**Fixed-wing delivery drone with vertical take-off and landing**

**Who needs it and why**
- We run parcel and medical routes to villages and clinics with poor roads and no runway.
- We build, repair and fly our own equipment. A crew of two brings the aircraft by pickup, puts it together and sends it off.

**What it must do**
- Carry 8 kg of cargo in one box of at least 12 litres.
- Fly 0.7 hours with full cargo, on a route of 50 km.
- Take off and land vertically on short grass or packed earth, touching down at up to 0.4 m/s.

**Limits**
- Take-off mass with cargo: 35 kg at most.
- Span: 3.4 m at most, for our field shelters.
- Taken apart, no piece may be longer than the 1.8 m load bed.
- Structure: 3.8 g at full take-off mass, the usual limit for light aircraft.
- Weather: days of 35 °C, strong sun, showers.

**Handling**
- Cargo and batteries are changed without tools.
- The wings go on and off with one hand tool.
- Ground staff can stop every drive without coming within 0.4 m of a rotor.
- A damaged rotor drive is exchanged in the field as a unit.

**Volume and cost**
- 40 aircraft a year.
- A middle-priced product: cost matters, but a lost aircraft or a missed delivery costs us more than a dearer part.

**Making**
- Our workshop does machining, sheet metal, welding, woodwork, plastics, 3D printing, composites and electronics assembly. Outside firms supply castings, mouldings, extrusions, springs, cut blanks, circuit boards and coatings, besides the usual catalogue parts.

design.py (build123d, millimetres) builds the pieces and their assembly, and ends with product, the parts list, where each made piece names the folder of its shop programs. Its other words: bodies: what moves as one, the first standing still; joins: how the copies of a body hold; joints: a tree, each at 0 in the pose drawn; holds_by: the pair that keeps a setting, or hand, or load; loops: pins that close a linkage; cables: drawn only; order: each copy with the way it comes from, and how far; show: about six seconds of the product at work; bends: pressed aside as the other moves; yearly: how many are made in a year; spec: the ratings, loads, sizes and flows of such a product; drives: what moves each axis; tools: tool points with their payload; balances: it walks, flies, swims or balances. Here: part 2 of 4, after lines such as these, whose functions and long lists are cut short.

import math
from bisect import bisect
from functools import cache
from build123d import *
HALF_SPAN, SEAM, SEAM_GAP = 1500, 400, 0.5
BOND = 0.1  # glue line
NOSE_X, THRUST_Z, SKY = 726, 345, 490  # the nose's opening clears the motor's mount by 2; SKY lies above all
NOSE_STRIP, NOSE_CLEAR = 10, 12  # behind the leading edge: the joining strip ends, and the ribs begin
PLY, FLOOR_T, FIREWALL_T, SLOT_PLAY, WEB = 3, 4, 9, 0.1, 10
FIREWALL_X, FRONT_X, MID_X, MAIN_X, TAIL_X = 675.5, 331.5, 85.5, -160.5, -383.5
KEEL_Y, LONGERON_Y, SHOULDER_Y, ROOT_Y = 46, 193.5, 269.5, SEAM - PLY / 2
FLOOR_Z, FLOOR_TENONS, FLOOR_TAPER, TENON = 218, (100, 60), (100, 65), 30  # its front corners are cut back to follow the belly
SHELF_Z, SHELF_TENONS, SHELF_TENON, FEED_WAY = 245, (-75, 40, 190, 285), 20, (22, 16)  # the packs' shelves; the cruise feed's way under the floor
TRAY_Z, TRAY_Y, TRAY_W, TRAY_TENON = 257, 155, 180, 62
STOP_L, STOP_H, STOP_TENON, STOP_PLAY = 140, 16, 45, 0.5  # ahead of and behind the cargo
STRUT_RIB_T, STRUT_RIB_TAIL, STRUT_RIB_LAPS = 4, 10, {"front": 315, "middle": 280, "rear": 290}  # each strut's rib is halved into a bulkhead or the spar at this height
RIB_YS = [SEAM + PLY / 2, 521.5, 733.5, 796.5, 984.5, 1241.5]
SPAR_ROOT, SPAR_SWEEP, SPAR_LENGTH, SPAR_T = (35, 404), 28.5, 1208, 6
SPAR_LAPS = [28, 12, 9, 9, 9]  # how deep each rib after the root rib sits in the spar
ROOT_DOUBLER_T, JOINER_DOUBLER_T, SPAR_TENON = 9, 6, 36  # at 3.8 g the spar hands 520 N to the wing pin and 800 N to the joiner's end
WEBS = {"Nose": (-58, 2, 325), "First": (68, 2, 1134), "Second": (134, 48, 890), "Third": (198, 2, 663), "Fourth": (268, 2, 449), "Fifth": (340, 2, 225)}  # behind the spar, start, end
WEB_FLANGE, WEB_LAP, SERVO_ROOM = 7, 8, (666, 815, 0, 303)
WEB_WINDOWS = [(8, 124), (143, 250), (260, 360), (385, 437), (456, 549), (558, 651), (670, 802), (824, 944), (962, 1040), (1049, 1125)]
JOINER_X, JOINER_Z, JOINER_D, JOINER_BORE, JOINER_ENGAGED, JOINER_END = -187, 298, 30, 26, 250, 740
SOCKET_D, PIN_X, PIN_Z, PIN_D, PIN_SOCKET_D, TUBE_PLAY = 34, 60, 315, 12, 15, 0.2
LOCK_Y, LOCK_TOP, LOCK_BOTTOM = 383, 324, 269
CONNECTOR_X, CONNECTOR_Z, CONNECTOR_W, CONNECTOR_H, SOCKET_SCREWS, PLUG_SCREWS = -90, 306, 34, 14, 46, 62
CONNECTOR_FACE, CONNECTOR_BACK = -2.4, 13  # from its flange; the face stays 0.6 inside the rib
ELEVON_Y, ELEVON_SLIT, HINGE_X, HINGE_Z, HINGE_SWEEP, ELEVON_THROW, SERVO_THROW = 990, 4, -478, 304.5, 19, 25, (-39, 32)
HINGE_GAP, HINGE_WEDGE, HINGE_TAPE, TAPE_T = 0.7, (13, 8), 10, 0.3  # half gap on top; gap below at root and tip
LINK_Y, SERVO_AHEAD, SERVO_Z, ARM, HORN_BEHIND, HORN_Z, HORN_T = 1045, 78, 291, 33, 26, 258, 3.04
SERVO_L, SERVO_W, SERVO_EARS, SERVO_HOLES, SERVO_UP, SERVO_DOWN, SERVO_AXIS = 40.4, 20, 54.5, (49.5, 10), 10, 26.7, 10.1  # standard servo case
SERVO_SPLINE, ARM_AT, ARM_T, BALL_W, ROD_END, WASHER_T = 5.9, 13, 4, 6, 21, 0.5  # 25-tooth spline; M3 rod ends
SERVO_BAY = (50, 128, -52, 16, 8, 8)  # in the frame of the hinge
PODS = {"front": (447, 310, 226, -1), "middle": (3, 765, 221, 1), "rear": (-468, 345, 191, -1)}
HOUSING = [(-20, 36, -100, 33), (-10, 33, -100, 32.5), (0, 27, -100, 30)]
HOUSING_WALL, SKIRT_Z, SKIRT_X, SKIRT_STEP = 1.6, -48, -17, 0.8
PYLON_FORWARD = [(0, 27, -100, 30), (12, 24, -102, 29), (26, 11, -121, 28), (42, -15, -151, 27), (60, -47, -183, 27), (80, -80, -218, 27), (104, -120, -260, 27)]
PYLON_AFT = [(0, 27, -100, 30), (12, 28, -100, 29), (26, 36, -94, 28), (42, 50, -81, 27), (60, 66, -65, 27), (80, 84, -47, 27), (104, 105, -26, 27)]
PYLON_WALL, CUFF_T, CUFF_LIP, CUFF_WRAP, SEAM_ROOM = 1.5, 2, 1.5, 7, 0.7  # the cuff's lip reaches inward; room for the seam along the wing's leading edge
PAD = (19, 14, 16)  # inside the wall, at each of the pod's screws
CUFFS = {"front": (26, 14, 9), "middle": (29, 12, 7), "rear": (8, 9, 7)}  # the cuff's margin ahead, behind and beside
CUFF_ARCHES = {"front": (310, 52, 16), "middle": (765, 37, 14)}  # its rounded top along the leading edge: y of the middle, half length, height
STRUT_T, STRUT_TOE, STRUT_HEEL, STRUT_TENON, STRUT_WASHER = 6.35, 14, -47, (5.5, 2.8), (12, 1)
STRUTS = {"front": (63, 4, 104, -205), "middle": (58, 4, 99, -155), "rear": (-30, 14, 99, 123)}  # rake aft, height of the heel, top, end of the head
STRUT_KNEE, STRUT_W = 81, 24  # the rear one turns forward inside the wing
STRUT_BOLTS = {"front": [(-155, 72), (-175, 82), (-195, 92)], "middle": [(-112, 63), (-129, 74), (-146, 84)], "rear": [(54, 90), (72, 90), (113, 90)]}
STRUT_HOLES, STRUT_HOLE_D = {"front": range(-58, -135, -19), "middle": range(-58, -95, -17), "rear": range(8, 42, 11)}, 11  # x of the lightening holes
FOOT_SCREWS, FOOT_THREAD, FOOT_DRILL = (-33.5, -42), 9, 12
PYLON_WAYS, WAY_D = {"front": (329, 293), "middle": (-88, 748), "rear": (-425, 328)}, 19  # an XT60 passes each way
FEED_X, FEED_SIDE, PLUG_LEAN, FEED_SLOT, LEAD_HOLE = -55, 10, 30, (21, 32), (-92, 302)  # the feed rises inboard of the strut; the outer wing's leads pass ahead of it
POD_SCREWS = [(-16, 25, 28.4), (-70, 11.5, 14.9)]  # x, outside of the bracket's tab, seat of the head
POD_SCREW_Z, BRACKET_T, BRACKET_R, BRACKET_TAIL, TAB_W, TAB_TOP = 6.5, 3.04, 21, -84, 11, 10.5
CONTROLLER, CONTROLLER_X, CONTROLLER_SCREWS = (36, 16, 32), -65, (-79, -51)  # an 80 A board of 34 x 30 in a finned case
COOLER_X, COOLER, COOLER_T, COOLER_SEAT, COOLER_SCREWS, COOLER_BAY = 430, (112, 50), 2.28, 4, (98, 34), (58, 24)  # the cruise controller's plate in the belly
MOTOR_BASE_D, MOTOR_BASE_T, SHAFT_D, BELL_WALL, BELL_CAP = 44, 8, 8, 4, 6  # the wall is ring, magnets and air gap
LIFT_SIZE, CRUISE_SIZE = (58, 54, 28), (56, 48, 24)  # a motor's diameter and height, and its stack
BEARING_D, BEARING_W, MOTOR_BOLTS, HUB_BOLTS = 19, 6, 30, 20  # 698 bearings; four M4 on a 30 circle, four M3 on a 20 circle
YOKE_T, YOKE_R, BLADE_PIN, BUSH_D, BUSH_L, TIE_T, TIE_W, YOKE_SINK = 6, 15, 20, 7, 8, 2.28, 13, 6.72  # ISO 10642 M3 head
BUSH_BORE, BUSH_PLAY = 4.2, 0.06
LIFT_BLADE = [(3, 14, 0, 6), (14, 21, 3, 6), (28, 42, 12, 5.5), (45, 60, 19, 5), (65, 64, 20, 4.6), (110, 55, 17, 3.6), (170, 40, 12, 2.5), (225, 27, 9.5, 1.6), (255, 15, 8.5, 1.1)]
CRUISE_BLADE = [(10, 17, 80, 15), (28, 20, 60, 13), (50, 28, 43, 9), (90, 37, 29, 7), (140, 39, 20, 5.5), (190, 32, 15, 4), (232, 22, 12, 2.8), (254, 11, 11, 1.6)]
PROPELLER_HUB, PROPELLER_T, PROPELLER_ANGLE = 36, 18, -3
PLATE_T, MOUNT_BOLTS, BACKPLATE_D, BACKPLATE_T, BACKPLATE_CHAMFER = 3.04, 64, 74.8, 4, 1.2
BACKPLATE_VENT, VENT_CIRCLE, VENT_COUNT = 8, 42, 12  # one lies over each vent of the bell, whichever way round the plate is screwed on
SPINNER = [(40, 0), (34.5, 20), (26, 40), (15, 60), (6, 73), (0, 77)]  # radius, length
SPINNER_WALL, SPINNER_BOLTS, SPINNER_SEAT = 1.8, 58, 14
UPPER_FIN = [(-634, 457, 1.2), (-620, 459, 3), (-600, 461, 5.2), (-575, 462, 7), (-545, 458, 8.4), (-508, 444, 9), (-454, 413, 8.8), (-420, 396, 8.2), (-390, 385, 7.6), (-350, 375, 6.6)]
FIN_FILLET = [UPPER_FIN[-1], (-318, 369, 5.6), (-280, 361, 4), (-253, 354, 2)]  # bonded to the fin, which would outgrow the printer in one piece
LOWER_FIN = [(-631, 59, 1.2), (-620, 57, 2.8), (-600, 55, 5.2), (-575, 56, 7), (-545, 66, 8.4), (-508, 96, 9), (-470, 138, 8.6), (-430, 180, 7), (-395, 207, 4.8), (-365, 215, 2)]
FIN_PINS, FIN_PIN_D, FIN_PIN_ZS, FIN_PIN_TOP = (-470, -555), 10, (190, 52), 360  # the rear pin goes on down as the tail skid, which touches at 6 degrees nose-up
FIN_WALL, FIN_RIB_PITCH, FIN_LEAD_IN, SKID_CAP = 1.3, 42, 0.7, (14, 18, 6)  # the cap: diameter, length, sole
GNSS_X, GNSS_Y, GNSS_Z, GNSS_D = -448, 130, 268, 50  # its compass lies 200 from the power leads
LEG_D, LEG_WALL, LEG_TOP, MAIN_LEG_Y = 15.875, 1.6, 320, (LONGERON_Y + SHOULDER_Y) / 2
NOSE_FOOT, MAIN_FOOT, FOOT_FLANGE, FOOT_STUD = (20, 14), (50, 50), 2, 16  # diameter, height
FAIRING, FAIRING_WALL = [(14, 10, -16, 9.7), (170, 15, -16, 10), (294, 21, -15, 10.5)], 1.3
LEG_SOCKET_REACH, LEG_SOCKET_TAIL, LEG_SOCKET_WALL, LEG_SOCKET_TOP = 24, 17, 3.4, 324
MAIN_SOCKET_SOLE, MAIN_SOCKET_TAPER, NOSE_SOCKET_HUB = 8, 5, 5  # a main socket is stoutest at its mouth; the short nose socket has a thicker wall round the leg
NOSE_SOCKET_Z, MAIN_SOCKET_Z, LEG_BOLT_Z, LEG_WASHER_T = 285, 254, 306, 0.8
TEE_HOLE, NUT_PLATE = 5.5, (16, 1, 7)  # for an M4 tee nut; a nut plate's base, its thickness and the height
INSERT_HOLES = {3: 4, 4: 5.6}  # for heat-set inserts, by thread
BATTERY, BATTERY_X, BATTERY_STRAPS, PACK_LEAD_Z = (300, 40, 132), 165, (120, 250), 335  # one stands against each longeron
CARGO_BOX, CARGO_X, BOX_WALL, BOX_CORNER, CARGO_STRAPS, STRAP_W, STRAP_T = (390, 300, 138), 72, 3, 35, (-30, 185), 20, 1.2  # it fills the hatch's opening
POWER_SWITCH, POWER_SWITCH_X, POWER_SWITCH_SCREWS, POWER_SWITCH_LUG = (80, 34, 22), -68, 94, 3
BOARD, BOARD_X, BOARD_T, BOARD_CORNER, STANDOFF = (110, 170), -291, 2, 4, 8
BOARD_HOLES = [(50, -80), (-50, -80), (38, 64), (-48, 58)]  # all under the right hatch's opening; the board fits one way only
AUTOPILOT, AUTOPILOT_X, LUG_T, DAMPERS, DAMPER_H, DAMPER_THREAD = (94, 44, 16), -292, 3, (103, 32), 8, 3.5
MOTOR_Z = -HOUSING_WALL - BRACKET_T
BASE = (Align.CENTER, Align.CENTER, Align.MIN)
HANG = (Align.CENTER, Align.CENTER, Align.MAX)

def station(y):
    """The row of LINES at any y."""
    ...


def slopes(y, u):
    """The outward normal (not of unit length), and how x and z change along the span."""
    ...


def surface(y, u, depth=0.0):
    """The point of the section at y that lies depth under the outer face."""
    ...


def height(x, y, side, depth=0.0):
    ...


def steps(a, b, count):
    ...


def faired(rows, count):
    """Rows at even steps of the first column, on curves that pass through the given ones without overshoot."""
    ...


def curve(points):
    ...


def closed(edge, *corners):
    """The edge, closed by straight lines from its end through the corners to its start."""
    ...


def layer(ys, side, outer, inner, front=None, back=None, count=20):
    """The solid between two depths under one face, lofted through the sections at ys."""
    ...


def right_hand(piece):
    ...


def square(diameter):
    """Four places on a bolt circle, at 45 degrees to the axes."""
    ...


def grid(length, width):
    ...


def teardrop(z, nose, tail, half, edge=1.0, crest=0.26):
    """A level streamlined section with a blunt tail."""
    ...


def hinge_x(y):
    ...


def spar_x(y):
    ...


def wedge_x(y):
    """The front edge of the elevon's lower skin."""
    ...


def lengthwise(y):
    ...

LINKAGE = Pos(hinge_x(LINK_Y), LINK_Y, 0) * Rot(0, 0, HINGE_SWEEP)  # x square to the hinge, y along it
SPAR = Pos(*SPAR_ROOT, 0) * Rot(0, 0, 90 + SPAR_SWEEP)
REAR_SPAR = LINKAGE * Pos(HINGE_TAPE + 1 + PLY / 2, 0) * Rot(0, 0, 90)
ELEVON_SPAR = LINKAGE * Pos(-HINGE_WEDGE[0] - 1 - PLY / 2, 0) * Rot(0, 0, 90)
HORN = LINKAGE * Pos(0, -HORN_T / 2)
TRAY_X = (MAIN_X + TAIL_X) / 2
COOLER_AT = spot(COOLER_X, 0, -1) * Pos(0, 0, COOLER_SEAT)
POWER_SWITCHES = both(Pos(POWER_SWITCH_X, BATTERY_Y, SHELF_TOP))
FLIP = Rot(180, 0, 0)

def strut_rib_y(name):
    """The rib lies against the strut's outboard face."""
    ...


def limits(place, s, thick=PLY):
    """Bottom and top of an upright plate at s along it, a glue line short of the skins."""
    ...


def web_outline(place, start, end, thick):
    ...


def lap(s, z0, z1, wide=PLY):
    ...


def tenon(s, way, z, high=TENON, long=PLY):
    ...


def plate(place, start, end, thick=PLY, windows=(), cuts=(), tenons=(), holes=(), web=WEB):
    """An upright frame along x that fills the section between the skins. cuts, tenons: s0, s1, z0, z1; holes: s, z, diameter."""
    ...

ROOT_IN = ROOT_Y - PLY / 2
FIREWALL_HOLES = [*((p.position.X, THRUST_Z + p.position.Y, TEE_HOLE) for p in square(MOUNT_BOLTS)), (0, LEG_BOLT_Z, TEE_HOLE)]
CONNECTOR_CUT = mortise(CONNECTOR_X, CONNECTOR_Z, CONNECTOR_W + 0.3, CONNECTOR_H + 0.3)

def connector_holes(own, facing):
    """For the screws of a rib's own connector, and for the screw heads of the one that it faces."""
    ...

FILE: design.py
def flat_deck(length, width, thick, corner, tenons, holes=(), windows=()):
    """A level plate between two bulkheads. tenons: end (1 front, -1 back), y, width."""
    with BuildPart() as deck:
        with BuildSketch():
            Rectangle(length, width)
            chamfer(vertices(), corner)
            for end, y, wide in tenons:
                with Locations((end * length / 2, y)):
                    Rectangle(2 * PLY, wide)
            for x, y, d in holes:
                with Locations((x, y)):
                    Circle(d / 2, mode=Mode.SUBTRACT)
            for x, y, long, wide in windows:
                with Locations((x, y)):
                    RectangleRounded(long, wide, 12, mode=Mode.SUBTRACT)
        extrude(amount=thick)
    return deck.part


BAY_BACK, BAY_FRONT = MAIN_X + PLY / 2, FRONT_X - PLY / 2
CARGO_STOPS = [Pos(CARGO_X + way * (CARGO_BOX[0] / 2 + STOP_PLAY + FLOOR_T / 2), 0, FLOOR_Z) * Rot(0, 0, 90) for way in (1, -1)]
POWER_SWITCH_POSTS = [unit * Pos(way * POWER_SWITCH_SCREWS / 2, 0) for unit in POWER_SWITCHES for way in (1, -1)]


def make_cargo_floor():
    """Runs from the main to the front bulkhead, over the middle one; 8 kg at 3.8 g bend it with 25 MPa. The cruise feed dips under it through a notch at each end."""
    half, (long, wide) = CARGO_BOX[1] / 2, FLOOR_TAPER
    side = [(BAY_BACK, half), (BAY_FRONT - long, half), (BAY_FRONT, half - wide)]
    with BuildPart() as floor:
        with BuildSketch():
            Polygon(*((x, -y) for x, y in side), *side[::-1], align=None)
            with Locations(*((x, way * y) for x, y in zip((BAY_BACK, BAY_FRONT), FLOOR_TENONS) for way in (1, -1))):
                Rectangle(2 * PLY, TENON)
            with Locations((BAY_BACK, 0), (BAY_FRONT, 0)):
                RectangleRounded(50, 2 * FEED_WAY[0], 10, mode=Mode.SUBTRACT)
            with Locations(*((x, y) for x in (-72, 26, 144) for y in (-96, 0, 96))):
                RectangleRounded(84, 76, 12, mode=Mode.SUBTRACT)
            with Locations((226, 48), (226, -48)):
                RectangleRounded(52, 76, 12, mode=Mode.SUBTRACT)
            with Locations((300, 56), (300, -56)):
                RectangleRounded(32, 46, 12, mode=Mode.SUBTRACT)
            with Locations(*((stop.position.X, way * STOP_TENON) for stop in CARGO_STOPS for way in (1, -1))):
                Rectangle(FLOOR_T + SLOT_PLAY, TENON + SLOT_PLAY, mode=Mode.SUBTRACT)
        extrude(amount=FLOOR_T)
    return floor.part


def make_battery_shelf():
    """Tenoned into a longeron; carries a pack and its switch, and keeps the cargo from sliding sideways. The right one is the left one turned over."""
    with BuildPart() as shelf:
        with BuildSketch():
            with Locations((BAY_BACK, 0)):
                Rectangle(BAY_FRONT - BAY_BACK, BATTERY[1], align=(Align.MIN, Align.CENTER))
            with Locations(*((x, BATTERY[1] / 2) for x in SHELF_TENONS)):
                Rectangle(SHELF_TENON, 2 * PLY)
            with Locations(*((post.position.X, 0) for post in POWER_SWITCH_POSTS[:2])):
                Circle(2.25, mode=Mode.SUBTRACT)
            with Locations(*((x, 0) for x in (POWER_SWITCH_X, 35, 135, 210, 285))):
                SlotOverall(60, 18, mode=Mode.SUBTRACT)
        extrude(amount=FLOOR_T)
    return shelf.part


def make_end_stop():
    """Stands in the floor on two tenons, and keeps the cargo from sliding fore and aft."""
    with BuildPart() as stop:
        with BuildSketch(Plane.XZ):
            with Locations((0, FLOOR_T)):
                Rectangle(STOP_L, STOP_H, align=(Align.CENTER, Align.MIN))
            chamfer(vertices().group_by(Axis.Y)[-1], 6)
            with Locations((STOP_TENON, 0), (-STOP_TENON, 0)):
                Rectangle(TENON, FLOOR_T, align=(Align.CENTER, Align.MIN))
        extrude(amount=FLOOR_T / 2, both=True)
    return stop.part


def tray(x, posts, windows):
    return flat_deck(MAIN_X - TAIL_X - PLY, TRAY_W, PLY, 3, [(end, way * TRAY_TENON, 20) for end in (1, -1) for way in (1, -1)],
                     holes=[(x - TRAY_X + p.position.X, p.position.Y, 3.4) for p in posts], windows=[(72, 0, 48, 140), *windows])


def make_power_tray():
    return tray(BOARD_X, [Pos(at) for at in BOARD_HOLES], [(-28, -8, 124, 110)])


def make_avionics_tray():
    return tray(AUTOPILOT_X, grid(*DAMPERS), [(AUTOPILOT_X - TRAY_X, 0, 84, 70)])


def spar_station(y):
    return (y - SPAR_ROOT[1]) / math.cos(math.radians(SPAR_SWEEP))


def skew_lap(own, crossing):
    """The slot that a plate needs where spar and rib cross."""
    return crossing / math.cos(math.radians(SPAR_SWEEP)) + own * math.tan(math.radians(SPAR_SWEEP))


def lap_height(place, k):
    """Where rib k and the spar or a web meet in their half lap."""
    low, high = limits(place, spar_station(RIB_YS[k]))
    return round(high - (SPAR_LAPS[k - 1] if place is SPAR else min(WEB_LAP, (high - low) / 2)))


def rib_layers(k):
    """The middle and the thickness of rib k, with its doubler."""
    return (RIB_YS[k] - JOINER_DOUBLER_T / 2, PLY + JOINER_DOUBLER_T) if k == 2 else (RIB_YS[k], PLY)


def round_holes(place, stations, web):
    """Lightening holes that leave a web along both skins."""
    return [(s, round((low + high) / 2), min(int(high - low) - 2 * web, 44)) for s in stations for low, high in [limits(place, s)]]


def make_wing_spar():
    """Its tenon stands in the root doubler; the leads pass through the holes at 258 and 680."""
    shoulder = spar_station(SEAM + PLY + ROOT_DOUBLER_T) + SPAR_T / 2 * math.tan(math.radians(SPAR_SWEEP))
    laps = [lap(spar_station(y), lap_height(SPAR, k), SKY, skew_lap(SPAR_T, thick)) for k in range(1, 6) for y, thick in [rib_layers(k)]]
    laps.append(lap(spar_station(strut_rib_y("middle")), 0, STRUT_RIB_LAPS["middle"], skew_lap(SPAR_T, STRUT_RIB_T)))
    holes = [*round_holes(SPAR, (46, 98, 190, 258, 310), 17), *round_holes(SPAR, (*range(560, 640, 38), *range(680, 930, 34), *range(982, 1130, 26)), 11)]
    return plate(SPAR, shoulder, SPAR_LENGTH, SPAR_T, cuts=laps, tenons=[tenon(shoulder, -1, PIN_Z, SPAR_TENON, ROOT_DOUBLER_T - 1)], holes=holes)


WEB_PLACES = {name: Pos(-behind, 0) * SPAR for name, (behind, _, _) in WEBS.items()}


def crossings(name):
    """The ribs that a web passes."""
    return [k for k in range(1, 6) if WEBS[name][1] < spar_station(RIB_YS[k]) < WEBS[name][2]]


def wing_web(name):
    """Drops into notches in the ribs, and holds both skins between them; the joiner and the leads pass through its windows."""
    place, (_, start, end) = WEB_PLACES[name], WEBS[name]
    laps = [lap(spar_station(y), 0, lap_height(place, k), skew_lap(PLY, thick)) for k in crossings(name) for y, thick in [rib_layers(k) if name == "First" else (RIB_YS[k], PLY)]]
    spans = [(max(a, start + 6), min(b, end - 9)) for a, b in WEB_WINDOWS if a != SERVO_ROOM[0] + 4]
    windows = [(a, b) for a, b in spans if b - a > 30 and all(high - low > 2 * WEB_FLANGE + 6 for low, high in (limits(place, a), limits(place, b)))]
    return plate(place, start, end, windows=windows, cuts=[*laps, *([SERVO_ROOM] if end > SERVO_ROOM[1] else [])], web=WEB_FLANGE)


def make_nose_web():
    return wing_web("Nose")


def make_first_web():
    return wing_web("First")


def make_second_web():
    return wing_web("Second")


def make_third_web():
    return wing_web("Third")


def make_fourth_web():
    return wing_web("Fourth")


def make_fifth_web():
    return wing_web("Fifth")


def rib_slots(k, y, thick):
    """For the spar from below, and for the webs from above."""
    notches = [lap(spar_x(y) - WEBS[name][0], lap_height(place, k), SKY, skew_lap(thick, PLY)) for name, place in WEB_PLACES.items() if k in crossings(name)]
    return [lap(spar_x(y), 0, lap_height(SPAR, k), skew_lap(thick, SPAR_T)), *notches]


def wing_rib(k, lightening, holes=(), cuts=(), back=None, windows=()):
    """lightening: the x of its round holes."""
    y = RIB_YS[k]
    return plate(lengthwise(y), back or round(station(y)[2]) + 36, round(station(y)[0]) - NOSE_CLEAR, windows=windows, holes=[*holes, *round_holes(lengthwise(y), lightening, 10)], cuts=[*cuts, *(rib_slots(k, y, PLY) if k else [])])


JOINER_HOLE, PIN_HOLE = (JOINER_X, JOINER_Z, JOINER_D + BOND), (PIN_X, PIN_Z, PIN_D + BOND)
ROOT_DOUBLER_Y, JOINER_DOUBLER_Y = SEAM + PLY + ROOT_DOUBLER_T / 2, RIB_YS[2] - (PLY + JOINER_DOUBLER_T) / 2


def make_wing_root_rib():
    return wing_rib(0, (), [JOINER_HOLE, PIN_HOLE, *connector_holes(PLUG_SCREWS, SOCKET_SCREWS)], [CONNECTOR_CUT], windows=[(-360, -300), (-286, -220), (-46, 8), (96, 180)])


def make_root_doubler():
    """Bonded inside the root rib; joins the spar's root to the wing pin."""
    x = spar_x(ROOT_DOUBLER_Y)
    with BuildPart() as doubler:
        with BuildSketch(Plane.XZ):
            with Locations(((x + PIN_X) / 2, PIN_Z)):
                RectangleRounded(60, SPAR_TENON + 24, 12)
            with Locations((x, PIN_Z)):
                Rectangle(skew_lap(ROOT_DOUBLER_T, SPAR_T) + SLOT_PLAY, SPAR_TENON + SLOT_PLAY, mode=Mode.SUBTRACT)
            with Locations((PIN_X, PIN_Z)):
                Circle((PIN_D + BOND) / 2, mode=Mode.SUBTRACT)
        extrude(amount=ROOT_DOUBLER_T / 2, both=True)
    return doubler.part


def make_inner_rib():
    return wing_rib(1, (-333, -262, -63), [JOINER_HOLE, PIN_HOLE, (-124, CONNECTOR_Z, 30)])


def make_inner_pylon_rib():
    return wing_rib(2, (-310, -245), [JOINER_HOLE, (PYLON_WAYS["middle"][0], CONNECTOR_Z, WAY_D + 1)])


def make_joiner_doubler():
    """Bonded to the inner pylon rib; joins the spar to the joiner's end."""
    return plate(lengthwise(JOINER_DOUBLER_Y), JOINER_X - 36, JOINER_X + 72, JOINER_DOUBLER_T, cuts=rib_slots(2, JOINER_DOUBLER_Y, JOINER_DOUBLER_T)[:2], holes=[JOINER_HOLE])


def make_outer_pylon_rib():
    return wing_rib(3, (-344, -279, -214, -118))


def make_elevon_root_rib():
    return wing_rib(4, (-381, -314, -238))


def make_outer_rib():
    return wing_rib(5, (-454, -385), back=hinge_x(RIB_YS[5]) + HINGE_TAPE + 6)


def make_rear_spar():
    return plate(REAR_SPAR, -65, 443)


def make_elevon_spar():
    return plate(ELEVON_SPAR, -48, 453)


def make_elevon_rib():
    y = ELEVON_Y + PLY / 2
    return plate(lengthwise(y), round(station(y)[2]) + 16, round(wedge_x(y)) - 1)


def make_horn():
    """Fills the elevon's section behind its spar, and reaches down through the lower skin"""
    with BuildPart() as horn:
        with BuildSketch(Plane.XZ):
            add(web_outline(HORN, -62, -HINGE_WEDGE[0] - 1 - PLY - BOND, HORN_T))
            Polygon((-HORN_BEHIND + 5, 290), (-HORN_BEHIND - 18, 290), (-HORN_BEHIND - 5, HORN_Z), (-HORN_BEHIND + 5, HORN_Z), align=None)
            with Locations((-HORN_BEHIND, HORN_Z)):
                Circle(5)
                Circle(1.5, mode=Mode.SUBTRACT)  # tapped M3
        extrude(amount=HORN_T / 2, both=True)
    return horn.part


def tube(outside, bore, length, cross_holes=()):
    with BuildPart() as pipe:
        Cylinder(outside / 2, length, align=BASE)
        chamfer(pipe.edges().filter_by(GeomType.CIRCLE), 0.4)
        Cylinder(bore / 2, length, align=BASE, mode=Mode.SUBTRACT)
        for z in cross_holes:
            with Locations((0, 0, z)):
                Cylinder(2.1, 2 * outside, rotation=(90, 0, 0), mode=Mode.SUBTRACT)
    return pipe.part


def make_spar_socket():
    return tube(SOCKET_D, JOINER_D + TUBE_PLAY, 2 * SEAM, (SEAM - LOCK_Y, SEAM + LOCK_Y))


def make_joiner():
    return tube(JOINER_D, JOINER_BORE, JOINER_END - SEAM + JOINER_ENGAGED, (LOCK_Y - SEAM + JOINER_ENGAGED,))


def make_pin_socket():
    return tube(PIN_SOCKET_D, PIN_D + TUBE_PLAY, SEAM - SHOULDER_Y + PLY)


def make_wing_pin():
    return tube(PIN_D, PIN_D - 2, RIB_YS[1] + PLY - SEAM + 80)


def make_fin_pin():
    return tube(FIN_PIN_D, FIN_PIN_D - 2, FIN_PIN_TOP - FIN_PIN_ZS[0])


def make_skid_pin():
    return tube(FIN_PIN_D, FIN_PIN_D - 2, FIN_PIN_TOP - FIN_PIN_ZS[1])


def make_skid_cap():
    d, long, sole = SKID_CAP
    with BuildPart() as cap:
        with Locations((0, 0, -sole)):
            Cylinder(d / 2, long, align=BASE)
        fillet(cap.edges().sort_by(Axis.Z)[0], 5)
        Cylinder(FIN_PIN_D / 2 - 0.2, long, align=BASE, mode=Mode.SUBTRACT)
    return cap.part


def make_lock_block():
    """Sits round the spar socket; the wing's locking screw passes through it and through both tubes."""
    reach = MAIN_X - PLY / 2 - JOINER_X
    with BuildPart() as block:
        with BuildSketch(Plane.XZ):
            with Locations((reach, LOCK_BOTTOM - JOINER_Z)):
                Rectangle(reach + SOCKET_D / 2 + 4, LOCK_TOP - LOCK_BOTTOM, align=(Align.MAX, Align.MIN))
            chamfer(vertices().group_by(Axis.X)[0], 12)
            Circle((SOCKET_D + BOND) / 2, mode=Mode.SUBTRACT)
        extrude(amount=ROOT_IN - LOCK_Y, both=True)
        Cylinder(2.25, 100, mode=Mode.SUBTRACT)
        with Locations((0, 0, LOCK_BOTTOM - JOINER_Z)):
            Cylinder(INSERT_HOLES[4] / 2, 9, align=BASE, mode=Mode.SUBTRACT)
    return block.part


def wing_connector(male, screws):
    """Two power and eight signal contacts in a keyed shell; the flange lies on z = 0, the mating face looks along -z."""
    with BuildPart() as shell:
        with BuildSketch():
            RectangleRounded(screws + 9, CONNECTOR_H + 4, 3)
            with Locations((screws / 2, 0), (-screws / 2, 0)):
                Circle(1.5, mode=Mode.SUBTRACT)
        extrude(amount=6)
        with BuildSketch(Plane.XY.offset(CONNECTOR_FACE)):
            RectangleRounded(CONNECTOR_W, CONNECTOR_H, 2)
        extrude(amount=CONNECTOR_BACK - CONNECTOR_FACE)
        with BuildSketch(Plane.XY.offset(CONNECTOR_FACE)):
            Trapezoid(CONNECTOR_H - (4.4 if male else 4), CONNECTOR_W - (5.4 if male else 5), 87, rotation=90)
        extrude(amount=-8 if male else 8.5, mode=Mode.ADD if male else Mode.SUBTRACT)
    return shell.part


def make_wing_plug():
    return wing_connector(True, PLUG_SCREWS)


def make_wing_socket():
    return wing_connector(False, SOCKET_SCREWS)


# ======================================================================== Fins and legs
def fin_loft(rows, side, wall=0.0):
    """Stands on the skin and thins toward its rounded free edge; with wall, the room inside it."""
    sections = []
    for x, edge, half in faired(rows, 2 * len(rows)):
        root = side * (max(height(x, y, side) * side for y in (0, half)) + BOND)
        tall = abs(edge - root)
        ease = min(5 * half, half * half / 1.4, tall / 2)
        edge, tall = edge - side * 7 * wall, tall - 8.5 * wall
        if not wall or min(half - 3 * wall, tall - 12) > 0:
            points = [(x, (half - wall) * math.sqrt(math.expm1(-d / ease) / math.expm1(-tall / ease)), edge - side * d) for d in (tall * k**2.6 for k in steps(1, 0, 10))]
            sections.append(closed(curve(points + [(x, -y, z) for x, y, z in points[-2::-1]])))
    return Solid.make_loft(sections)


def fin(rows, side):
    pins = list(zip(FIN_PINS, FIN_PIN_ZS))
    with BuildPart() as room:
        add(fin_loft(rows, side, FIN_WALL))
        with Locations(*((FIN_PINS[1] + k * FIN_RIB_PITCH, 0, 0) for k in (-1, 1, 3, 4))):
            Box(FIN_WALL, 30, SKY, align=BASE, mode=Mode.SUBTRACT)
        with Locations(*((x, 0, 0) for x in FIN_PINS)):
            Box(FIN_PIN_D + 2 * (FIN_LEAD_IN + FIN_WALL), 30, SKY, align=BASE, mode=Mode.SUBTRACT)
    with BuildPart() as blade:
        add(fin_loft(rows, side))
        add(room.part, mode=Mode.SUBTRACT)
        if side < 0:  # a collar round the skid, down to its cap
            d, long, sole = SKID_CAP
            with Locations((FIN_PINS[1], 0, FIN_PIN_ZS[1] - sole + long + 0.5)):
                Cylinder(FIN_PIN_D / 2 + BOND + FIN_WALL, 70, align=BASE)
                Box(d + 1, 30, 30, align=HANG, mode=Mode.SUBTRACT)
        for x, low in pins:
            with Locations((x, 0, low - 1)):
                Cylinder(FIN_PIN_D / 2 + BOND, FIN_PIN_TOP - low + 2, align=BASE, mode=Mode.SUBTRACT)
            with Locations(Pos(x, 0, height(x, 0, side) - 3 * side) * (Location() if side > 0 else FLIP)):  # lead-in
                Cone(FIN_PIN_D / 2 + FIN_LEAD_IN, FIN_PIN_D / 2, 12, align=BASE, mode=Mode.SUBTRACT)
    return blade.part


def make_upper_fin():
    return fin(UPPER_FIN, 1)


def make_fin_fillet():
    with BuildPart() as blend:
        add(fin_loft(FIN_FILLET, 1))
    return blend.part


def make_lower_fin():
    return fin(LOWER_FIN, -1)


def make_tail_block():
    """Fills the tail between the skins, carries the fin pins and the satellite receiver's shelf"""
    front, wide = TAIL_X - PLY / 2, FIN_PIN_D + 5
    with BuildPart() as block:
        add(plate(lengthwise(0), FIN_PINS[1] - 12, front, wide, windows=[(FIN_PINS[0] + 8, front - 5), (FIN_PINS[1] + 8, FIN_PINS[0] - 8)], web=5))
        with Locations((front, -wide / 2, GNSS_Z)):
            Box(front - FIN_PINS[0], GNSS_Y + GNSS_D / 2 + wide / 2, 2.4, align=(Align.MAX, Align.MIN, Align.MAX))
        with Locations(*((x, 0, GNSS_Z) for x in FIN_PINS)):
            Cylinder(FIN_PIN_D / 2 + BOND, 150, mode=Mode.SUBTRACT)
        with BuildSketch(Plane.XY.offset(GNSS_Z)):
            with Locations(((front + FIN_PINS[0]) / 2, (GNSS_Y - GNSS_D / 2 + wide / 2) / 2)):
                RectangleRounded(front - FIN_PINS[0] - 30, GNSS_Y - GNSS_D / 2 - 30, 10)
        extrude(amount=-3, mode=Mode.SUBTRACT)
    return block.part


NOSE_LEG_Z, MAIN_LEG_Z, LEG_BORE = NOSE_FOOT[1], MAIN_FOOT[1] + FOOT_FLANGE, LEG_D - 2 * LEG_WALL


def leg_tube(low):
    with BuildPart() as pipe:
        with BuildSketch(Plane.XY.offset(low)):
            Circle(LEG_D / 2)
            Circle(LEG_BORE / 2, mode=Mode.SUBTRACT)
        extrude(amount=LEG_TOP - low)
        with Locations((0, 0, LEG_BOLT_Z)):
            Cylinder(2.1, 2 * LEG_D, rotation=(90, 0, 0), mode=Mode.SUBTRACT)
    return pipe.part


def make_nose_leg_tube():
    return leg_tube(NOSE_LEG_Z)


def make_leg_tube():
    return leg_tube(MAIN_LEG_Z)


def leg_fairing(low, high):
    """Hollow between two collars, which are bonded to the tube."""
    def body(wall, start, end):
        loft = Solid.make_loft([teardrop(z, nose - wall, tail + 2.5 * wall, half - wall, 0.8, 0.1 + 0.7 * nose / (nose - tail)) for z, nose, tail, half in FAIRING])
        return loft & Solid.make_box(60, 60, end - start, Plane((-30, -30, start)))
    with BuildPart() as fairing:
        add(body(0, low, high))
        add(body(FAIRING_WALL, low + 8, high - 8) & Solid.make_cone(LEG_D / 2 - 1, high / 2, high, Plane.XY.offset(low + 8)), mode=Mode.SUBTRACT)
        Cylinder(LEG_D / 2 + BOND, LEG_TOP, align=BASE, mode=Mode.SUBTRACT)
    return fairing.part


def make_nose_leg_fairing():
    return leg_fairing(NOSE_LEG_Z, NOSE_SOCKET_Z)


def make_leg_fairing():
    return leg_fairing(MAIN_LEG_Z, MAIN_SOCKET_Z)


def make_nose_foot():
    d, high = NOSE_FOOT
    with BuildPart() as foot:
        Cylinder(d / 2, high, align=BASE)
        fillet(foot.edges().sort_by(Axis.Z)[0], 5)
        Cylinder(LEG_BORE / 2 + 0.2, high + 14, align=BASE)
        chamfer(foot.edges().sort_by(Axis.Z)[-1], 1)
    return foot.part


def make_foot():
    """A cushion of cellular polyurethane with a stud on its top plate; it presses turf with 0.07 MPa."""
    d, high = MAIN_FOOT
    with BuildPart() as foot:
        Cone(d / 2, d / 2 - 5, high, align=BASE)
        fillet(foot.edges().sort_by(Axis.Z)[0], 3)
        Cylinder(4, high + FOOT_STUD, align=BASE)
    return foot.part


def make_foot_insert():
    """Knurled, and pressed into the leg; z = 0 is the leg's end."""
    with BuildPart() as bush:
        Cylinder(LEG_D / 2, FOOT_FLANGE, align=HANG)
        Cylinder(LEG_BORE / 2 + 0.02, FOOT_STUD, align=BASE)
        chamfer(bush.edges().sort_by(Axis.Z)[-1], 0.6)
        Cylinder(4, 50, mode=Mode.SUBTRACT)
    return bush.part


def leg_socket(between_frames, low, belly=0, sole_t=LEG_SOCKET_WALL, hub_t=LEG_SOCKET_WALL):
    """Bonded to the bulkhead at its +x face and to a frame on each side; pocketed from behind; belly: how far its lower edges rise"""
    half, hub = between_frames / 2 - BOND, LEG_D / 2 + hub_t
    side = [(hub, low), (half, low + belly), (half, LEG_SOCKET_TOP)]
    with BuildPart() as socket:
        with BuildSketch(Plane.YZ.offset(-LEG_SOCKET_TAIL)):
            Polygon(*side, *((-y, z) for y, z in side[::-1]), align=None)
        extrude(amount=LEG_SOCKET_TAIL + LEG_SOCKET_REACH - BOND)
        with BuildSketch(Plane.YZ.offset(-LEG_SOCKET_TAIL)):
            inner, sole, roof = half - LEG_SOCKET_WALL, low + sole_t, LEG_SOCKET_TOP - LEG_SOCKET_WALL
            Polygon((hub, sole + belly / 9), (hub + 3, sole + belly / 9), (inner, sole + belly), (inner, roof), (hub, roof), align=None)
            mirror(about=Plane.YZ)
        extrude(amount=LEG_SOCKET_TAIL + LEG_SOCKET_REACH - LEG_SOCKET_WALL - 3 * bool(belly), mode=Mode.SUBTRACT)
        with Locations((0, 0, LEG_TOP)):
            Cylinder(LEG_D / 2 + BOND, LEG_TOP, align=HANG, mode=Mode.SUBTRACT)
        chamfer(socket.edges().filter_by(GeomType.CIRCLE).sort_by(Axis.Z)[0], 0.6)
    return socket.part

def make_main_leg_socket():
    wide, hole = SHOULDER_Y - LONGERON_Y - PLY, TEE_HOLE / 2 + 0.2
    with BuildPart() as socket:
        add(leg_socket(wide, MAIN_SOCKET_Z, sole_t=MAIN_SOCKET_SOLE))
        with BuildSketch(Plane.XZ):
            Polygon((-LEG_SOCKET_TAIL, MAIN_SOCKET_Z + MAIN_SOCKET_SOLE), (MAIN_SOCKET_TAPER - LEG_SOCKET_TAIL, LEG_SOCKET_TOP), (-LEG_SOCKET_TAIL, LEG_SOCKET_TOP), align=None)
        extrude(amount=wide, both=True, mode=Mode.SUBTRACT)
        with Locations(*(Pos(0, way * (wide / 2 - 1), LEG_BOLT_Z) * Rot(90 * way, 0, 0) for way in (1, -1))):
            Cylinder(5.5, wide / 2 - LEG_D / 2 - 2, align=BASE)  # bears the bolt's pull across the pockets
        with BuildSketch(Plane.XZ), Locations((0, LEG_BOLT_Z)):  # a teardrop, which prints lying
            Circle(hole)
            Rectangle(hole, hole, rotation=45, align=Align.MAX)
        extrude(amount=wide, both=True, mode=Mode.SUBTRACT)
    return socket.part


def make_nose_leg_socket():
    with BuildPart() as socket:
        add(leg_socket(2 * KEEL_Y - PLY, NOSE_SOCKET_Z, belly=18, hub_t=NOSE_SOCKET_HUB))
        with Locations((0, 0, LEG_BOLT_Z)):
            Cylinder(2.25, 100, rotation=(0, 90, 0), mode=Mode.SUBTRACT)
        with Locations(*((LEG_SOCKET_REACH, s, z) for s, z, _ in FIREWALL_HOLES[:4])):
            Cylinder(8.2, 4, rotation=(0, 90, 0), mode=Mode.SUBTRACT)  # clears the motor's tee nuts
    return socket.part


# ======================================================================== Pylons and pods
def pylon_body(name, wall=0.0, margin=(0, 0, 0)):
    """The pylon's loft; with wall, the room inside it; with margin, the reach of its cuff."""
    x, y, z, _ = PODS[name]
    rows = list(faired(PYLON_AFT if name == "rear" else PYLON_FORWARD, 8))
    sections = []
    for k, (rise, nose, tail, half) in enumerate(rows):
        before, after = rows[max(k - 1, 0)], rows[min(k + 1, len(rows) - 1)]
        lean = [math.hypot(1, (after[i] - before[i]) / (after[0] - before[0])) for i in (1, 2)]
        rise += {0: -1, len(rows) - 1: 1}.get(k, 0) if wall else 0
        sections.append(teardrop(rise, nose - wall * lean[0] + margin[0], tail + wall * (lean[1] + 1) - margin[1], half - wall + margin[2], 0.5 if wall else 1 + margin[2] * 0.6))
    return Pos(x, y, z) * Solid.make_loft(sections)


def above_skin(name, stand_off):
    """All that lies above the lower face near a pylon, grown by stand_off; it follows the leading edge round."""
    y, (first, last) = PODS[name][1], {"front": (0.2, -0.55), "middle": (0.2, -0.75), "rear": (-0.75, -1.04)}[name]
    edges = [curve([surface(v, u, -stand_off) for u in steps(first, last, 14)]) for v in steps(y - 60, y + 60, 6)]
    return Solid.make_loft([closed(e, ((e @ 1).X, (e @ 1).Y, 380), ((e @ 0).X, (e @ 0).Y, 380)) for e in edges])


def pylon(name):
    """A shell that slides on over the strut, and is bonded to the skin by its cuff."""
    x, y, z, _ = PODS[name]
    top = station(y)[1] + CUFF_WRAP
    room = lambda wall: pylon_body(name, wall).split(Plane.XY.offset(top - CUFF_WRAP - 2 * wall), Keep.BOTTOM)  # closed under the leading edge
    pads = [Pos(x + sx, y + way * (tab + PAD[1] / 2 + 0.15), z + 5) * Box(*PAD) for sx, tab, _ in POD_SCREWS for way in (1, -1)]
    ahead = Pos(SEAM_ROOM if name == "middle" else 0, 0, 0)
    cuff = (ahead * above_skin(name, CUFF_T)).faces().filter_by(GeomType.BSPLINE).sort_by(Axis.Z)[0] & pylon_body(name, margin=CUFFS[name])
    cuff &= Solid.make_box(300, 200, SKY, Plane((math.ceil(cuff.vertices().sort_by(Axis.X)[1].X) + 1, y - 100, 0)))  # a square tail
    with BuildPart() as shell:
        add(pylon_body(name))
        add(room(PYLON_WALL).cut(*pads), mode=Mode.SUBTRACT)
        add(Solid.thicken(cuff - room(PYLON_WALL + CUFF_LIP), -CUFF_T - 0.5))
        add(ahead * above_skin(name, BOND), mode=Mode.SUBTRACT)
        if name in CUFF_ARCHES:
            middle, half, high = CUFF_ARCHES[name]
            nose = Vector(station(middle)[0], middle, top - high)
            with BuildSketch(Plane(nose, x_dir=(slopes(middle, 0)[3], 1, 0), z_dir=(1, -slopes(middle, 0)[3], 0))):
                Rectangle(400, 100, align=(Align.CENTER, Align.MIN))
                Ellipse(half, high, mode=Mode.SUBTRACT)
            extrude(amount=100, both=True, mode=Mode.SUBTRACT)
        for sx, tab, seat in POD_SCREWS:
            with Locations((x + sx, y, z + POD_SCREW_Z)):
                Box(TAB_W + 1, 2 * tab + 0.3, 2 * POD_SCREW_Z + 1, mode=Mode.SUBTRACT)
                Cylinder(1.7, 80, rotation=(90, 0, 0), mode=Mode.SUBTRACT)
            with Locations(*(Pos(x + sx, y + way * seat, z + POD_SCREW_Z) * Rot(-90 * way, 0, 0) for way in (1, -1))):
                Cylinder(3.2, 12, align=BASE, mode=Mode.SUBTRACT)
    return shell.part


@cache
def make_front_left_pylon():
    return pylon("front")


@cache
def make_middle_left_pylon():
    return pylon("middle")


@cache
def make_rear_left_pylon():
    return pylon("rear")


def make_front_right_pylon():
    return right_hand(make_front_left_pylon())


def make_middle_right_pylon():
    return right_hand(make_middle_left_pylon())


def make_rear_right_pylon():
    return right_hand(make_rear_left_pylon())


def strut(name):
    """Stands with its foot on the motor bracket, straight over the rotor's axis; its head is bolted to a rib"""
    rake, heel, top, end = STRUTS[name]
    lean, sole, (tenon_l, tenon_h) = math.tan(math.radians(rake)), -HOUSING_WALL, STRUT_TENON
    front = lambda z: STRUT_TOE - (z - sole) * lean
    if rake > 0:
        wide = front(heel) - STRUT_HEEL
        head = [(front(top), top), (end, top), (end, heel + (STRUT_HEEL - end) / lean)]
    else:
        wide = STRUT_W / math.cos(math.radians(rake))
        head = [(front(STRUT_KNEE), STRUT_KNEE), (end, STRUT_KNEE), (end, top), (front(top) - wide, top), (front(heel) - wide, heel)]
    with BuildPart() as bar:
        with BuildSketch(Plane.XZ):
            Polygon((STRUT_HEEL, sole), (STRUT_TOE, sole), *head, (STRUT_HEEL, heel), align=None)
            fillet(vertices().filter_by(lambda v: v.Y > sole + 1), 3)
            with Locations((STRUT_TOE, sole)):
                Rectangle(tenon_l, tenon_h, align=Align.MAX)
            with Locations(*((x, sole + (STRUT_TOE - wide / 2 - x) / lean) for x in STRUT_HOLES[name])):
                Circle(STRUT_HOLE_D / 2, mode=Mode.SUBTRACT)
            with Locations(*STRUT_BOLTS[name]):
                Circle(2, mode=Mode.SUBTRACT)  # tapped M4
        extrude(amount=STRUT_T / 2, both=True)
        with Locations(*((x, 0, sole) for x in FOOT_SCREWS)):
            Cylinder(2, FOOT_THREAD, align=BASE, mode=Mode.SUBTRACT)  # tapped M4
            Cylinder(1.65, FOOT_DRILL, align=BASE, mode=Mode.SUBTRACT)
    return bar.part


def make_front_strut():
    return strut("front")


def make_middle_strut():
    return strut("middle")


def make_rear_strut():
    return strut("rear")


@cache
def make_pod_housing():
    """A flared band round the motor's base; a skirt, set in a step, covers the controller behind the motor."""
    low, nose, tail, half = HOUSING[0]
    skirt = [(z, nose - SKIRT_STEP, tail + SKIRT_STEP, half - SKIRT_STEP) for z in (SKIRT_Z, low)]
    inside = lambda rows: Solid.make_loft([teardrop(z - (z == SKIRT_Z), n - HOUSING_WALL * 1.1, t + 2 * HOUSING_WALL, h - HOUSING_WALL, 0.5) for z, n, t, h in rows])
    with BuildPart() as housing:
        add(Solid.make_loft([teardrop(*row) for row in HOUSING]))
        add(inside([skirt[1], *HOUSING[1:]]).split(Plane.XY.offset(-HOUSING_WALL), Keep.BOTTOM), mode=Mode.SUBTRACT)
        add(Solid.make_loft([teardrop(*row) for row in skirt]) - inside(skirt))
        with Locations((SKIRT_X, 0, low)):
            Box(100, 100, 50, align=(Align.MIN, Align.CENTER, Align.MAX), mode=Mode.SUBTRACT)
        with BuildSketch():
            Circle(MOTOR_BOLTS / 2 + 4.5)
            for x, tab, _ in POD_SCREWS:
                with Locations((x, 0)):
                    Rectangle(TAB_W + 0.6, 2 * tab + 0.6)
            with Locations((FEED_X, 0)):
                RectangleRounded(*FEED_SLOT, 3)
            Rectangle(-FEED_X, STRUT_T + 1, align=(Align.MAX, Align.CENTER))  # the strut's foot
            with Locations((CONTROLLER_SCREWS[0], 0)):
                Circle(1.7)
        extrude(amount=-HOUSING_WALL, mode=Mode.SUBTRACT)
    return housing.part


def bracket_plan():
    """The flat part of the motor bracket, between its four bends."""
    (front_x, front, _), (back_x, back, _) = POD_SCREWS
    front, back = front - 2 * BRACKET_T, back - 2 * BRACKET_T
    half = [(0, front), (front_x - TAB_W / 2 - 3, front), (STRUT_HEEL - 3, back), (BRACKET_TAIL, back)]
    with BuildSketch() as plan:
        Circle(BRACKET_R)
        Polygon(*half, *((x, -y) for x, y in half[::-1]), align=None)
        Circle(5, mode=Mode.SUBTRACT)
        with Locations(*square(MOTOR_BOLTS), *((x, 0) for x in FOOT_SCREWS)):
            Circle(2.25, mode=Mode.SUBTRACT)
        with Locations(*((x, 0) for x in CONTROLLER_SCREWS)):
            Circle(1.7, mode=Mode.SUBTRACT)
        with Locations((STRUT_TOE - STRUT_TENON[0] / 2, 0)):
            Rectangle(STRUT_TENON[0] + 0.4, STRUT_T + 0.4, mode=Mode.SUBTRACT)  # the strut's tenon locates it
    return plan.sketch


@cache
def make_motor_bracket():
    """Carries motor and controller, and is screwed to the strut's foot, which takes their heat too; its four tapped tabs steady it in the pylon"""
    with BuildPart() as bracket:
        extrude(Pos(0, 0, MOTOR_Z) * bracket_plan(), amount=BRACKET_T, dir=(0, 0, 1))
        for x, tab, _ in POD_SCREWS:
            with BuildSketch(Plane.YZ.offset(x)):
                with Locations((0, MOTOR_Z)):
                    Rectangle(2 * tab, TAB_TOP - MOTOR_Z, align=(Align.CENTER, Align.MIN))
                fillet(vertices().group_by(Axis.Y)[0], 2 * BRACKET_T)
                with Locations((0, TAB_TOP + 5)):
                    RectangleRounded(2 * (tab - BRACKET_T), 2 * (TAB_TOP + 5 + HOUSING_WALL), BRACKET_T, mode=Mode.SUBTRACT)
                Rectangle(2 * tab - 4 * BRACKET_T, 40, mode=Mode.SUBTRACT)
            extrude(amount=TAB_W / 2, both=True)
            with Locations((x, 0, POD_SCREW_Z)):
                Cylinder(1.5, 80, rotation=(90, 0, 0), mode=Mode.SUBTRACT)  # tapped M3
    return bracket.part


def make_motor_controller():
    """Hangs under z = 0, at its place behind the motor's axis."""
    long, wide, high = CONTROLLER
    with BuildPart() as case:
        with Locations((CONTROLLER_X, 0, 0)):
            Box(long, wide, high, align=HANG)
        fillet(case.edges().filter_by(Axis.Z), 2)
        with Locations(*((CONTROLLER_X, way * wide / 2, -z) for way in (1, -1) for z in steps(11, high - 3, 3))):
            Box(long, 3, 2, mode=Mode.SUBTRACT)  # cooling fins
        with Locations(*((x, 0, 0) for x in CONTROLLER_SCREWS)):
            Cylinder(1.5, 7, align=HANG, mode=Mode.SUBTRACT)
    return case.part


def make_cooling_plate():
    """Carries the cruise controller on its inner face, and gives 17 W to the slipstream with a rise of 40 K"""
    with BuildPart() as sheet:
        with BuildSketch():
            RectangleRounded(*COOLER, 8)
            with Locations(*grid(*COOLER_SCREWS), *((x - CONTROLLER_X, 0) for x in CONTROLLER_SCREWS)):
                Circle(1.7, mode=Mode.SUBTRACT)
        extrude(amount=COOLER_T)
    return sheet.part


def make_cooler_frame():
    """Bonded under the belly; gives the cooling plate a flat seat"""
    long, wide = COOLER
    belly = layer(steps(-wide, wide, 8), -1, -BOND, 20, COOLER_X + long, COOLER_X - long, 8)
    with BuildPart() as frame:
        with BuildSketch():
            RectangleRounded(long, wide, 8)
            RectangleRounded(COOLER_SCREWS[0] - 10, wide - 12, 5, mode=Mode.SUBTRACT)
        extrude(amount=-12)
        add(COOLER_AT.inverse() * belly, mode=Mode.SUBTRACT)
        with Locations(*grid(*COOLER_SCREWS)):
            Cylinder(INSERT_HOLES[3] / 2, 30, mode=Mode.SUBTRACT)
    return frame.part


# ======================================================================== Motors and rotors
def bearing_zs(size):
    return 2, size[1] - BELL_CAP - 1 - BEARING_W


def stack_z(size):
    """The windings end 1 short of the bell's cap."""
    _, high, stack = size
    return high - BELL_CAP - 3 - stack


def motor_base(size):
    low, high = bearing_zs(size)
    with BuildPart() as base:
        Cylinder(MOTOR_BASE_D / 2, MOTOR_BASE_T, align=BASE)
        with PolarLocations(MOTOR_BASE_D / 2, 2, 90):
            Cylinder(6, MOTOR_BASE_T, align=BASE, mode=Mode.SUBTRACT)  # cooling air
        Cylinder(BEARING_D / 2 + 2, high + BEARING_W, align=BASE)
        Cylinder(BEARING_D / 2 - 2, size[1], align=BASE, mode=Mode.SUBTRACT)
        Cylinder(BEARING_D / 2, low + BEARING_W, align=BASE, mode=Mode.SUBTRACT)
        with Locations((0, 0, high)):
            Cylinder(BEARING_D / 2, BEARING_W, align=BASE, mode=Mode.SUBTRACT)
        with Locations(*square(MOTOR_BOLTS)):
            Cylinder(2, MOTOR_BASE_T, align=BASE, mode=Mode.SUBTRACT)
    return base.part


def motor_stator(size):
    """Twelve wound teeth."""
    d, high, stack = size
    radius = d / 2 - BELL_WALL
    with BuildPart() as stator:
        with BuildSketch(Plane.XY.offset(stack_z(size))):
            Circle(radius)
            Circle(radius - 1.5, mode=Mode.SUBTRACT)
            with PolarLocations(radius, 12, 15):
                Rectangle(6, 2, mode=Mode.SUBTRACT)
            Circle(BEARING_D / 2 + 5.5)
        extrude(amount=stack)
        with BuildSketch(Plane.XY.offset(stack_z(size) - 2)):
            with PolarLocations(radius - 5.7, 12):
                Rectangle(9.4, 6.6)
        extrude(amount=stack + 4)
        Cylinder(BEARING_D / 2 + 2, high, align=BASE, mode=Mode.SUBTRACT)
    return stator.part


@cache
def make_lift_motor_base():
    return motor_base(LIFT_SIZE)


@cache
def make_lift_motor_stator():
    return motor_stator(LIFT_SIZE)


def make_cruise_motor_base():
    return motor_base(CRUISE_SIZE)


def make_cruise_motor_stator():
    return motor_stator(CRUISE_SIZE)


@cache
def make_motor_bearing():
    with BuildPart() as bearing:
        Cylinder(BEARING_D / 2, BEARING_W, align=BASE)
        Cylinder(SHAFT_D / 2 + 0.02, BEARING_W, align=BASE, mode=Mode.SUBTRACT)
        with BuildSketch(Plane.XY, Plane.XY.offset(BEARING_W)):
            Circle(BEARING_D / 2 - 1.5)
            Circle(SHAFT_D / 2 + 1.7, mode=Mode.SUBTRACT)
        extrude(amount=0.3, both=True, mode=Mode.SUBTRACT)  # shields
    return bearing.part


def bell(size, pilot):
    """Steel ring with fourteen magnets, vented cap, and the shaft with its retaining collar."""
    d, high, stack = size
    with BuildPart() as rotor:
        with BuildSketch(Plane.XY.offset(MOTOR_BASE_T + 2)):
            Circle(d / 2)
            Circle(d / 2 - 1.5, mode=Mode.SUBTRACT)
        extrude(amount=high - MOTOR_BASE_T - 2)
        with BuildSketch(Plane.XY.offset(stack_z(size))):
            Circle(d / 2 - 1)
            Circle(d / 2 - BELL_WALL + 0.4, mode=Mode.SUBTRACT)
            with PolarLocations(d / 2 - BELL_WALL + 1.2, 14):
                Rectangle(3.4, 2, mode=Mode.SUBTRACT)
        extrude(amount=stack)
        with BuildSketch(Plane.XY.offset(high - BELL_CAP)):
            Circle(d / 2)
            with PolarLocations(d / 2 - 8, 6):
                Circle(4.5, mode=Mode.SUBTRACT)
            with Locations(*square(HUB_BOLTS)):
                Circle(1.5, mode=Mode.SUBTRACT)
        extrude(amount=BELL_CAP)
        chamfer(rotor.edges().group_by(Axis.Z)[-1].sort_by(SortBy.LENGTH)[-1], 2)
        with Locations((0, 0, 0.4)):
            Cylinder(SHAFT_D / 2 - 0.01, high + pilot - 0.4, align=BASE)
            Cylinder(SHAFT_D / 2 + 1.5, bearing_zs(size)[0] - 0.45, align=BASE)
        with Locations((0, 0, high - BELL_CAP)):
            Cylinder(SHAFT_D / 2 + 1.5, 0.95, align=HANG)
        chamfer(rotor.edges().group_by(Axis.Z)[-1], 0.5)
    return rotor.part


@cache
def make_lift_motor_bell():
    return bell(LIFT_SIZE, YOKE_T - 1)


def make_cruise_motor_bell():
    return bell(CRUISE_SIZE, BACKPLATE_T + PROPELLER_T + PLATE_T)


def make_rotor_yoke():
    """z = 0 is the face toward the blades."""
    with BuildPart() as yoke:
        with BuildSketch():
            Circle(YOKE_R)
            with Locations((0, BLADE_PIN), (0, -BLADE_PIN)):
                Circle(TIE_W / 2 + 1)
            add(yoke_flanks())
        extrude(amount=YOKE_T)
        Cylinder(SHAFT_D / 2 + 0.01, YOKE_T, align=BASE, mode=Mode.SUBTRACT)
        with Locations((0, BLADE_PIN), (0, -BLADE_PIN)):
            Cylinder(2, YOKE_T, align=BASE, mode=Mode.SUBTRACT)  # tapped M4
        with Locations(*(p * FLIP for p in square(HUB_BOLTS))):
            CounterSinkHole(1.7, YOKE_SINK / 2, YOKE_T, 90)
    return yoke.part


def yoke_flanks():
    """The straight flanks, tangent to the yoke's middle and its ends."""
    end = TIE_W / 2 + 1
    lean = math.asin((YOKE_R - end) / BLADE_PIN)
    c, s = math.cos(lean), math.sin(lean)
    half = [(end * c, -BLADE_PIN - end * s), (YOKE_R * c, -YOKE_R * s), (YOKE_R * c, YOKE_R * s), (end * c, BLADE_PIN + end * s)]
    return Face(Wire.make_polygon([*half, *((-x, y) for x, y in half[::-1])]))


def make_blade_bush():
    with BuildPart() as bush:
        Cylinder((BUSH_D - BUSH_PLAY) / 2, BUSH_L, align=BASE)
        chamfer(bush.edges().sort_by(Axis.Z)[-1], 0.3)
        Cylinder(BUSH_BORE / 2, BUSH_L, align=BASE, mode=Mode.SUBTRACT)
    return bush.part


def make_tie_plate():
    with BuildPart() as tie:
        with BuildSketch():
            SlotCenterToCenter(2 * BLADE_PIN, TIE_W, rotation=90)
            with Locations((0, BLADE_PIN), (0, -BLADE_PIN)):
                Circle(2.15, mode=Mode.SUBTRACT)
        extrude(amount=TIE_T)
    return tie.part


def blade_loft(rows):
    """A blade along -x that lifts toward +z, with its leading edge toward +y."""
    sections = []
    for r, chord, pitch, thick in faired(rows, 21):
        camber, points = 0.04 * chord * max(1 - 3 * thick / chord, 0), []
        for u in steps(-1, 1, 12):
            s = u * u
            points.append((-r, chord * (0.45 - s), 4 * camber * s * (1 - s) + u * (1.3 * (thick - 0.4) * (1 - s) + 0.3)))
        sections.append(Rot(pitch, 0, 0) * closed(curve(points)))
    return Solid.make_loft(sections)


@cache
def make_clockwise_blade():
    with BuildPart() as blade:
        add(blade_loft(LIFT_BLADE))
        Cylinder(9, BUSH_L - 0.2)
        Cylinder(BUSH_D / 2, BUSH_L, mode=Mode.SUBTRACT)
    return blade.part


@cache
def make_anticlockwise_blade():
    return right_hand(make_clockwise_blade())


def make_propeller():
    """20 x 12 inch; turns clockwise seen from behind."""
    blade = blade_loft(CRUISE_BLADE).mirror(Plane.XZ)
    with BuildPart() as propeller:
        Cylinder(PROPELLER_HUB / 2, PROPELLER_T)
        add([Rot(0, 0, turn) * blade for turn in (90, 270)])
        Box(600, 600, PROPELLER_T, mode=Mode.INTERSECT)
        Cylinder(SHAFT_D / 2 + 0.02, PROPELLER_T, mode=Mode.SUBTRACT)
        with Locations(*square(HUB_BOLTS)):
            Cylinder(1.6, PROPELLER_T, mode=Mode.SUBTRACT)
    return propeller.part


def make_propeller_washer():
    with BuildPart() as washer:
        with BuildSketch():
            Circle(PROPELLER_HUB / 2 - 2)
            Circle(SHAFT_D / 2 + 0.15, mode=Mode.SUBTRACT)
            with Locations(*square(HUB_BOLTS)):
                Circle(1.7, mode=Mode.SUBTRACT)
        extrude(amount=PLATE_T)
    return washer.part


SPINNER_SCREWS = square(SPINNER_BOLTS)[::3]
BACKPLATE_VENTS = [Rot(0, 0, 360 * k / VENT_COUNT) * Pos(VENT_CIRCLE / 2, 0) for k in range(VENT_COUNT)]


def make_backplate():
    with BuildPart() as disc:
        Cylinder(BACKPLATE_D / 2, BACKPLATE_T, align=BASE)
        chamfer(disc.edges().sort_by(Axis.Z)[-1], BACKPLATE_CHAMFER)
        Cylinder(SHAFT_D / 2 + 0.01, BACKPLATE_T, align=BASE, mode=Mode.SUBTRACT)
        with Locations(*square(HUB_BOLTS)):
            Cylinder(1.7, BACKPLATE_T, align=BASE, mode=Mode.SUBTRACT)
        with Locations(*SPINNER_SCREWS):
            Cylinder(1.5, BACKPLATE_T, align=BASE, mode=Mode.SUBTRACT)  # tapped M3
        with Locations(*BACKPLATE_VENTS):
            Cylinder(BACKPLATE_VENT / 2, BACKPLATE_T, align=BASE, mode=Mode.SUBTRACT)  # cooling air
    return disc.part


def cone(rows):
    return Solid.revolve(Face(closed(Edge.make_spline([(r, 0, z) for r, z in rows], [(-0.23, 0, 1), (-1, 0, 0)]), (0, 0, 0))), 360, Axis.Z)


def spinner_pockets(wide, floor):
    """Round each screw, and open toward the outside."""
    return [Solid.extrude((p * Rot(0, 0, turn) * Pos(6, 0, floor) * SlotCenterToCenter(12, wide)).face(), (0, 0, 60)) for p, turn in zip(SPINNER_SCREWS, (45, 225))]


def make_spinner():
    room = cone([*((r - SPINNER_WALL * (1 + z / 100), z) for r, z in SPINNER[:4]), (0, SPINNER[-1][1] - 4 * SPINNER_WALL)]) - spinner_pockets(10, BACKPLATE_T)
    pockets = spinner_pockets(6.2, SPINNER_SEAT)
    with BuildPart() as spinner:
        add(cone(SPINNER))
        add([room, *pockets], mode=Mode.SUBTRACT)
        with BuildSketch(Plane.XZ):  # the blades pass here
            with Locations((0, 2)):
                RectangleRounded(27, 2 * (BACKPLATE_T + PROPELLER_T - 1), 7)
        extrude(amount=50, both=True, mode=Mode.SUBTRACT)
        with Locations(*SPINNER_SCREWS):
            Cylinder(1.7, 60, align=BASE, mode=Mode.SUBTRACT)
    return spinner.part


def make_cruise_motor_mount():
    with BuildPart() as cross:
        with BuildSketch():
            Circle(BRACKET_R)
            for turn in (45, 135):
                SlotCenterToCenter(MOUNT_BOLTS, 8.6, rotation=turn)
            Circle(6, mode=Mode.SUBTRACT)
            with Locations(*square(MOUNT_BOLTS), *square(MOTOR_BOLTS)):
                Circle(2.15, mode=Mode.SUBTRACT)
        extrude(amount=PLATE_T)
    return cross.part


# ======================================================================== Servos and linkage
def make_servo_case():
    middle = SERVO_AXIS - SERVO_L / 2
    with BuildPart() as case:
        with Locations((middle, 0, SERVO_UP)):
            Box(SERVO_L, SERVO_W, SERVO_UP + SERVO_DOWN, align=HANG)
        fillet(case.edges().filter_by(Axis.Z), 1)
        with BuildSketch():
            with Locations((middle, 0)):
                RectangleRounded(SERVO_EARS + 1, SERVO_W, 1.6)
                with Locations(*grid(*SERVO_HOLES)):
                    Circle(1.6, mode=Mode.SUBTRACT)
        extrude(amount=2.5)
        with Locations((0, 0, SERVO_UP)):
            Cylinder(6.5, 1.6, align=BASE)
        with Locations((0, 0, SERVO_UP - 6)):
            Cylinder(SERVO_SPLINE / 2 + 0.03, 10, align=BASE, mode=Mode.SUBTRACT)
    return case.part


def make_servo_output():
    """The output shaft with the clamping arm on its spline."""
    with BuildPart() as output:
        with Locations((0, 0, SERVO_UP - 5.9)):
            Cylinder(SERVO_SPLINE / 2, ARM_AT - SERVO_UP + 6, align=BASE)
        with BuildSketch(Plane.XY.offset(ARM_AT)):
            Circle(6.5)
            with Locations((ARM / 2, 0)):
                SlotCenterToCenter(ARM, 7.5)
            with Locations((ARM, 0)):
                Circle(1.5, mode=Mode.SUBTRACT)
        extrude(amount=ARM_T)
        with Locations((0, 0, ARM_AT + ARM_T)):
            Cylinder(2.7, 1.6, align=BASE)
    return output.part


def bay_layer(outer, inner):
    middle = (LINKAGE * Pos(sum(SERVO_BAY[:2]) / 2, sum(SERVO_BAY[2:4]) / 2)).position
    return layer(steps(middle.Y - 64, middle.Y + 64, 4), -1, outer, inner, middle.X + 66, middle.X - 66, 6)
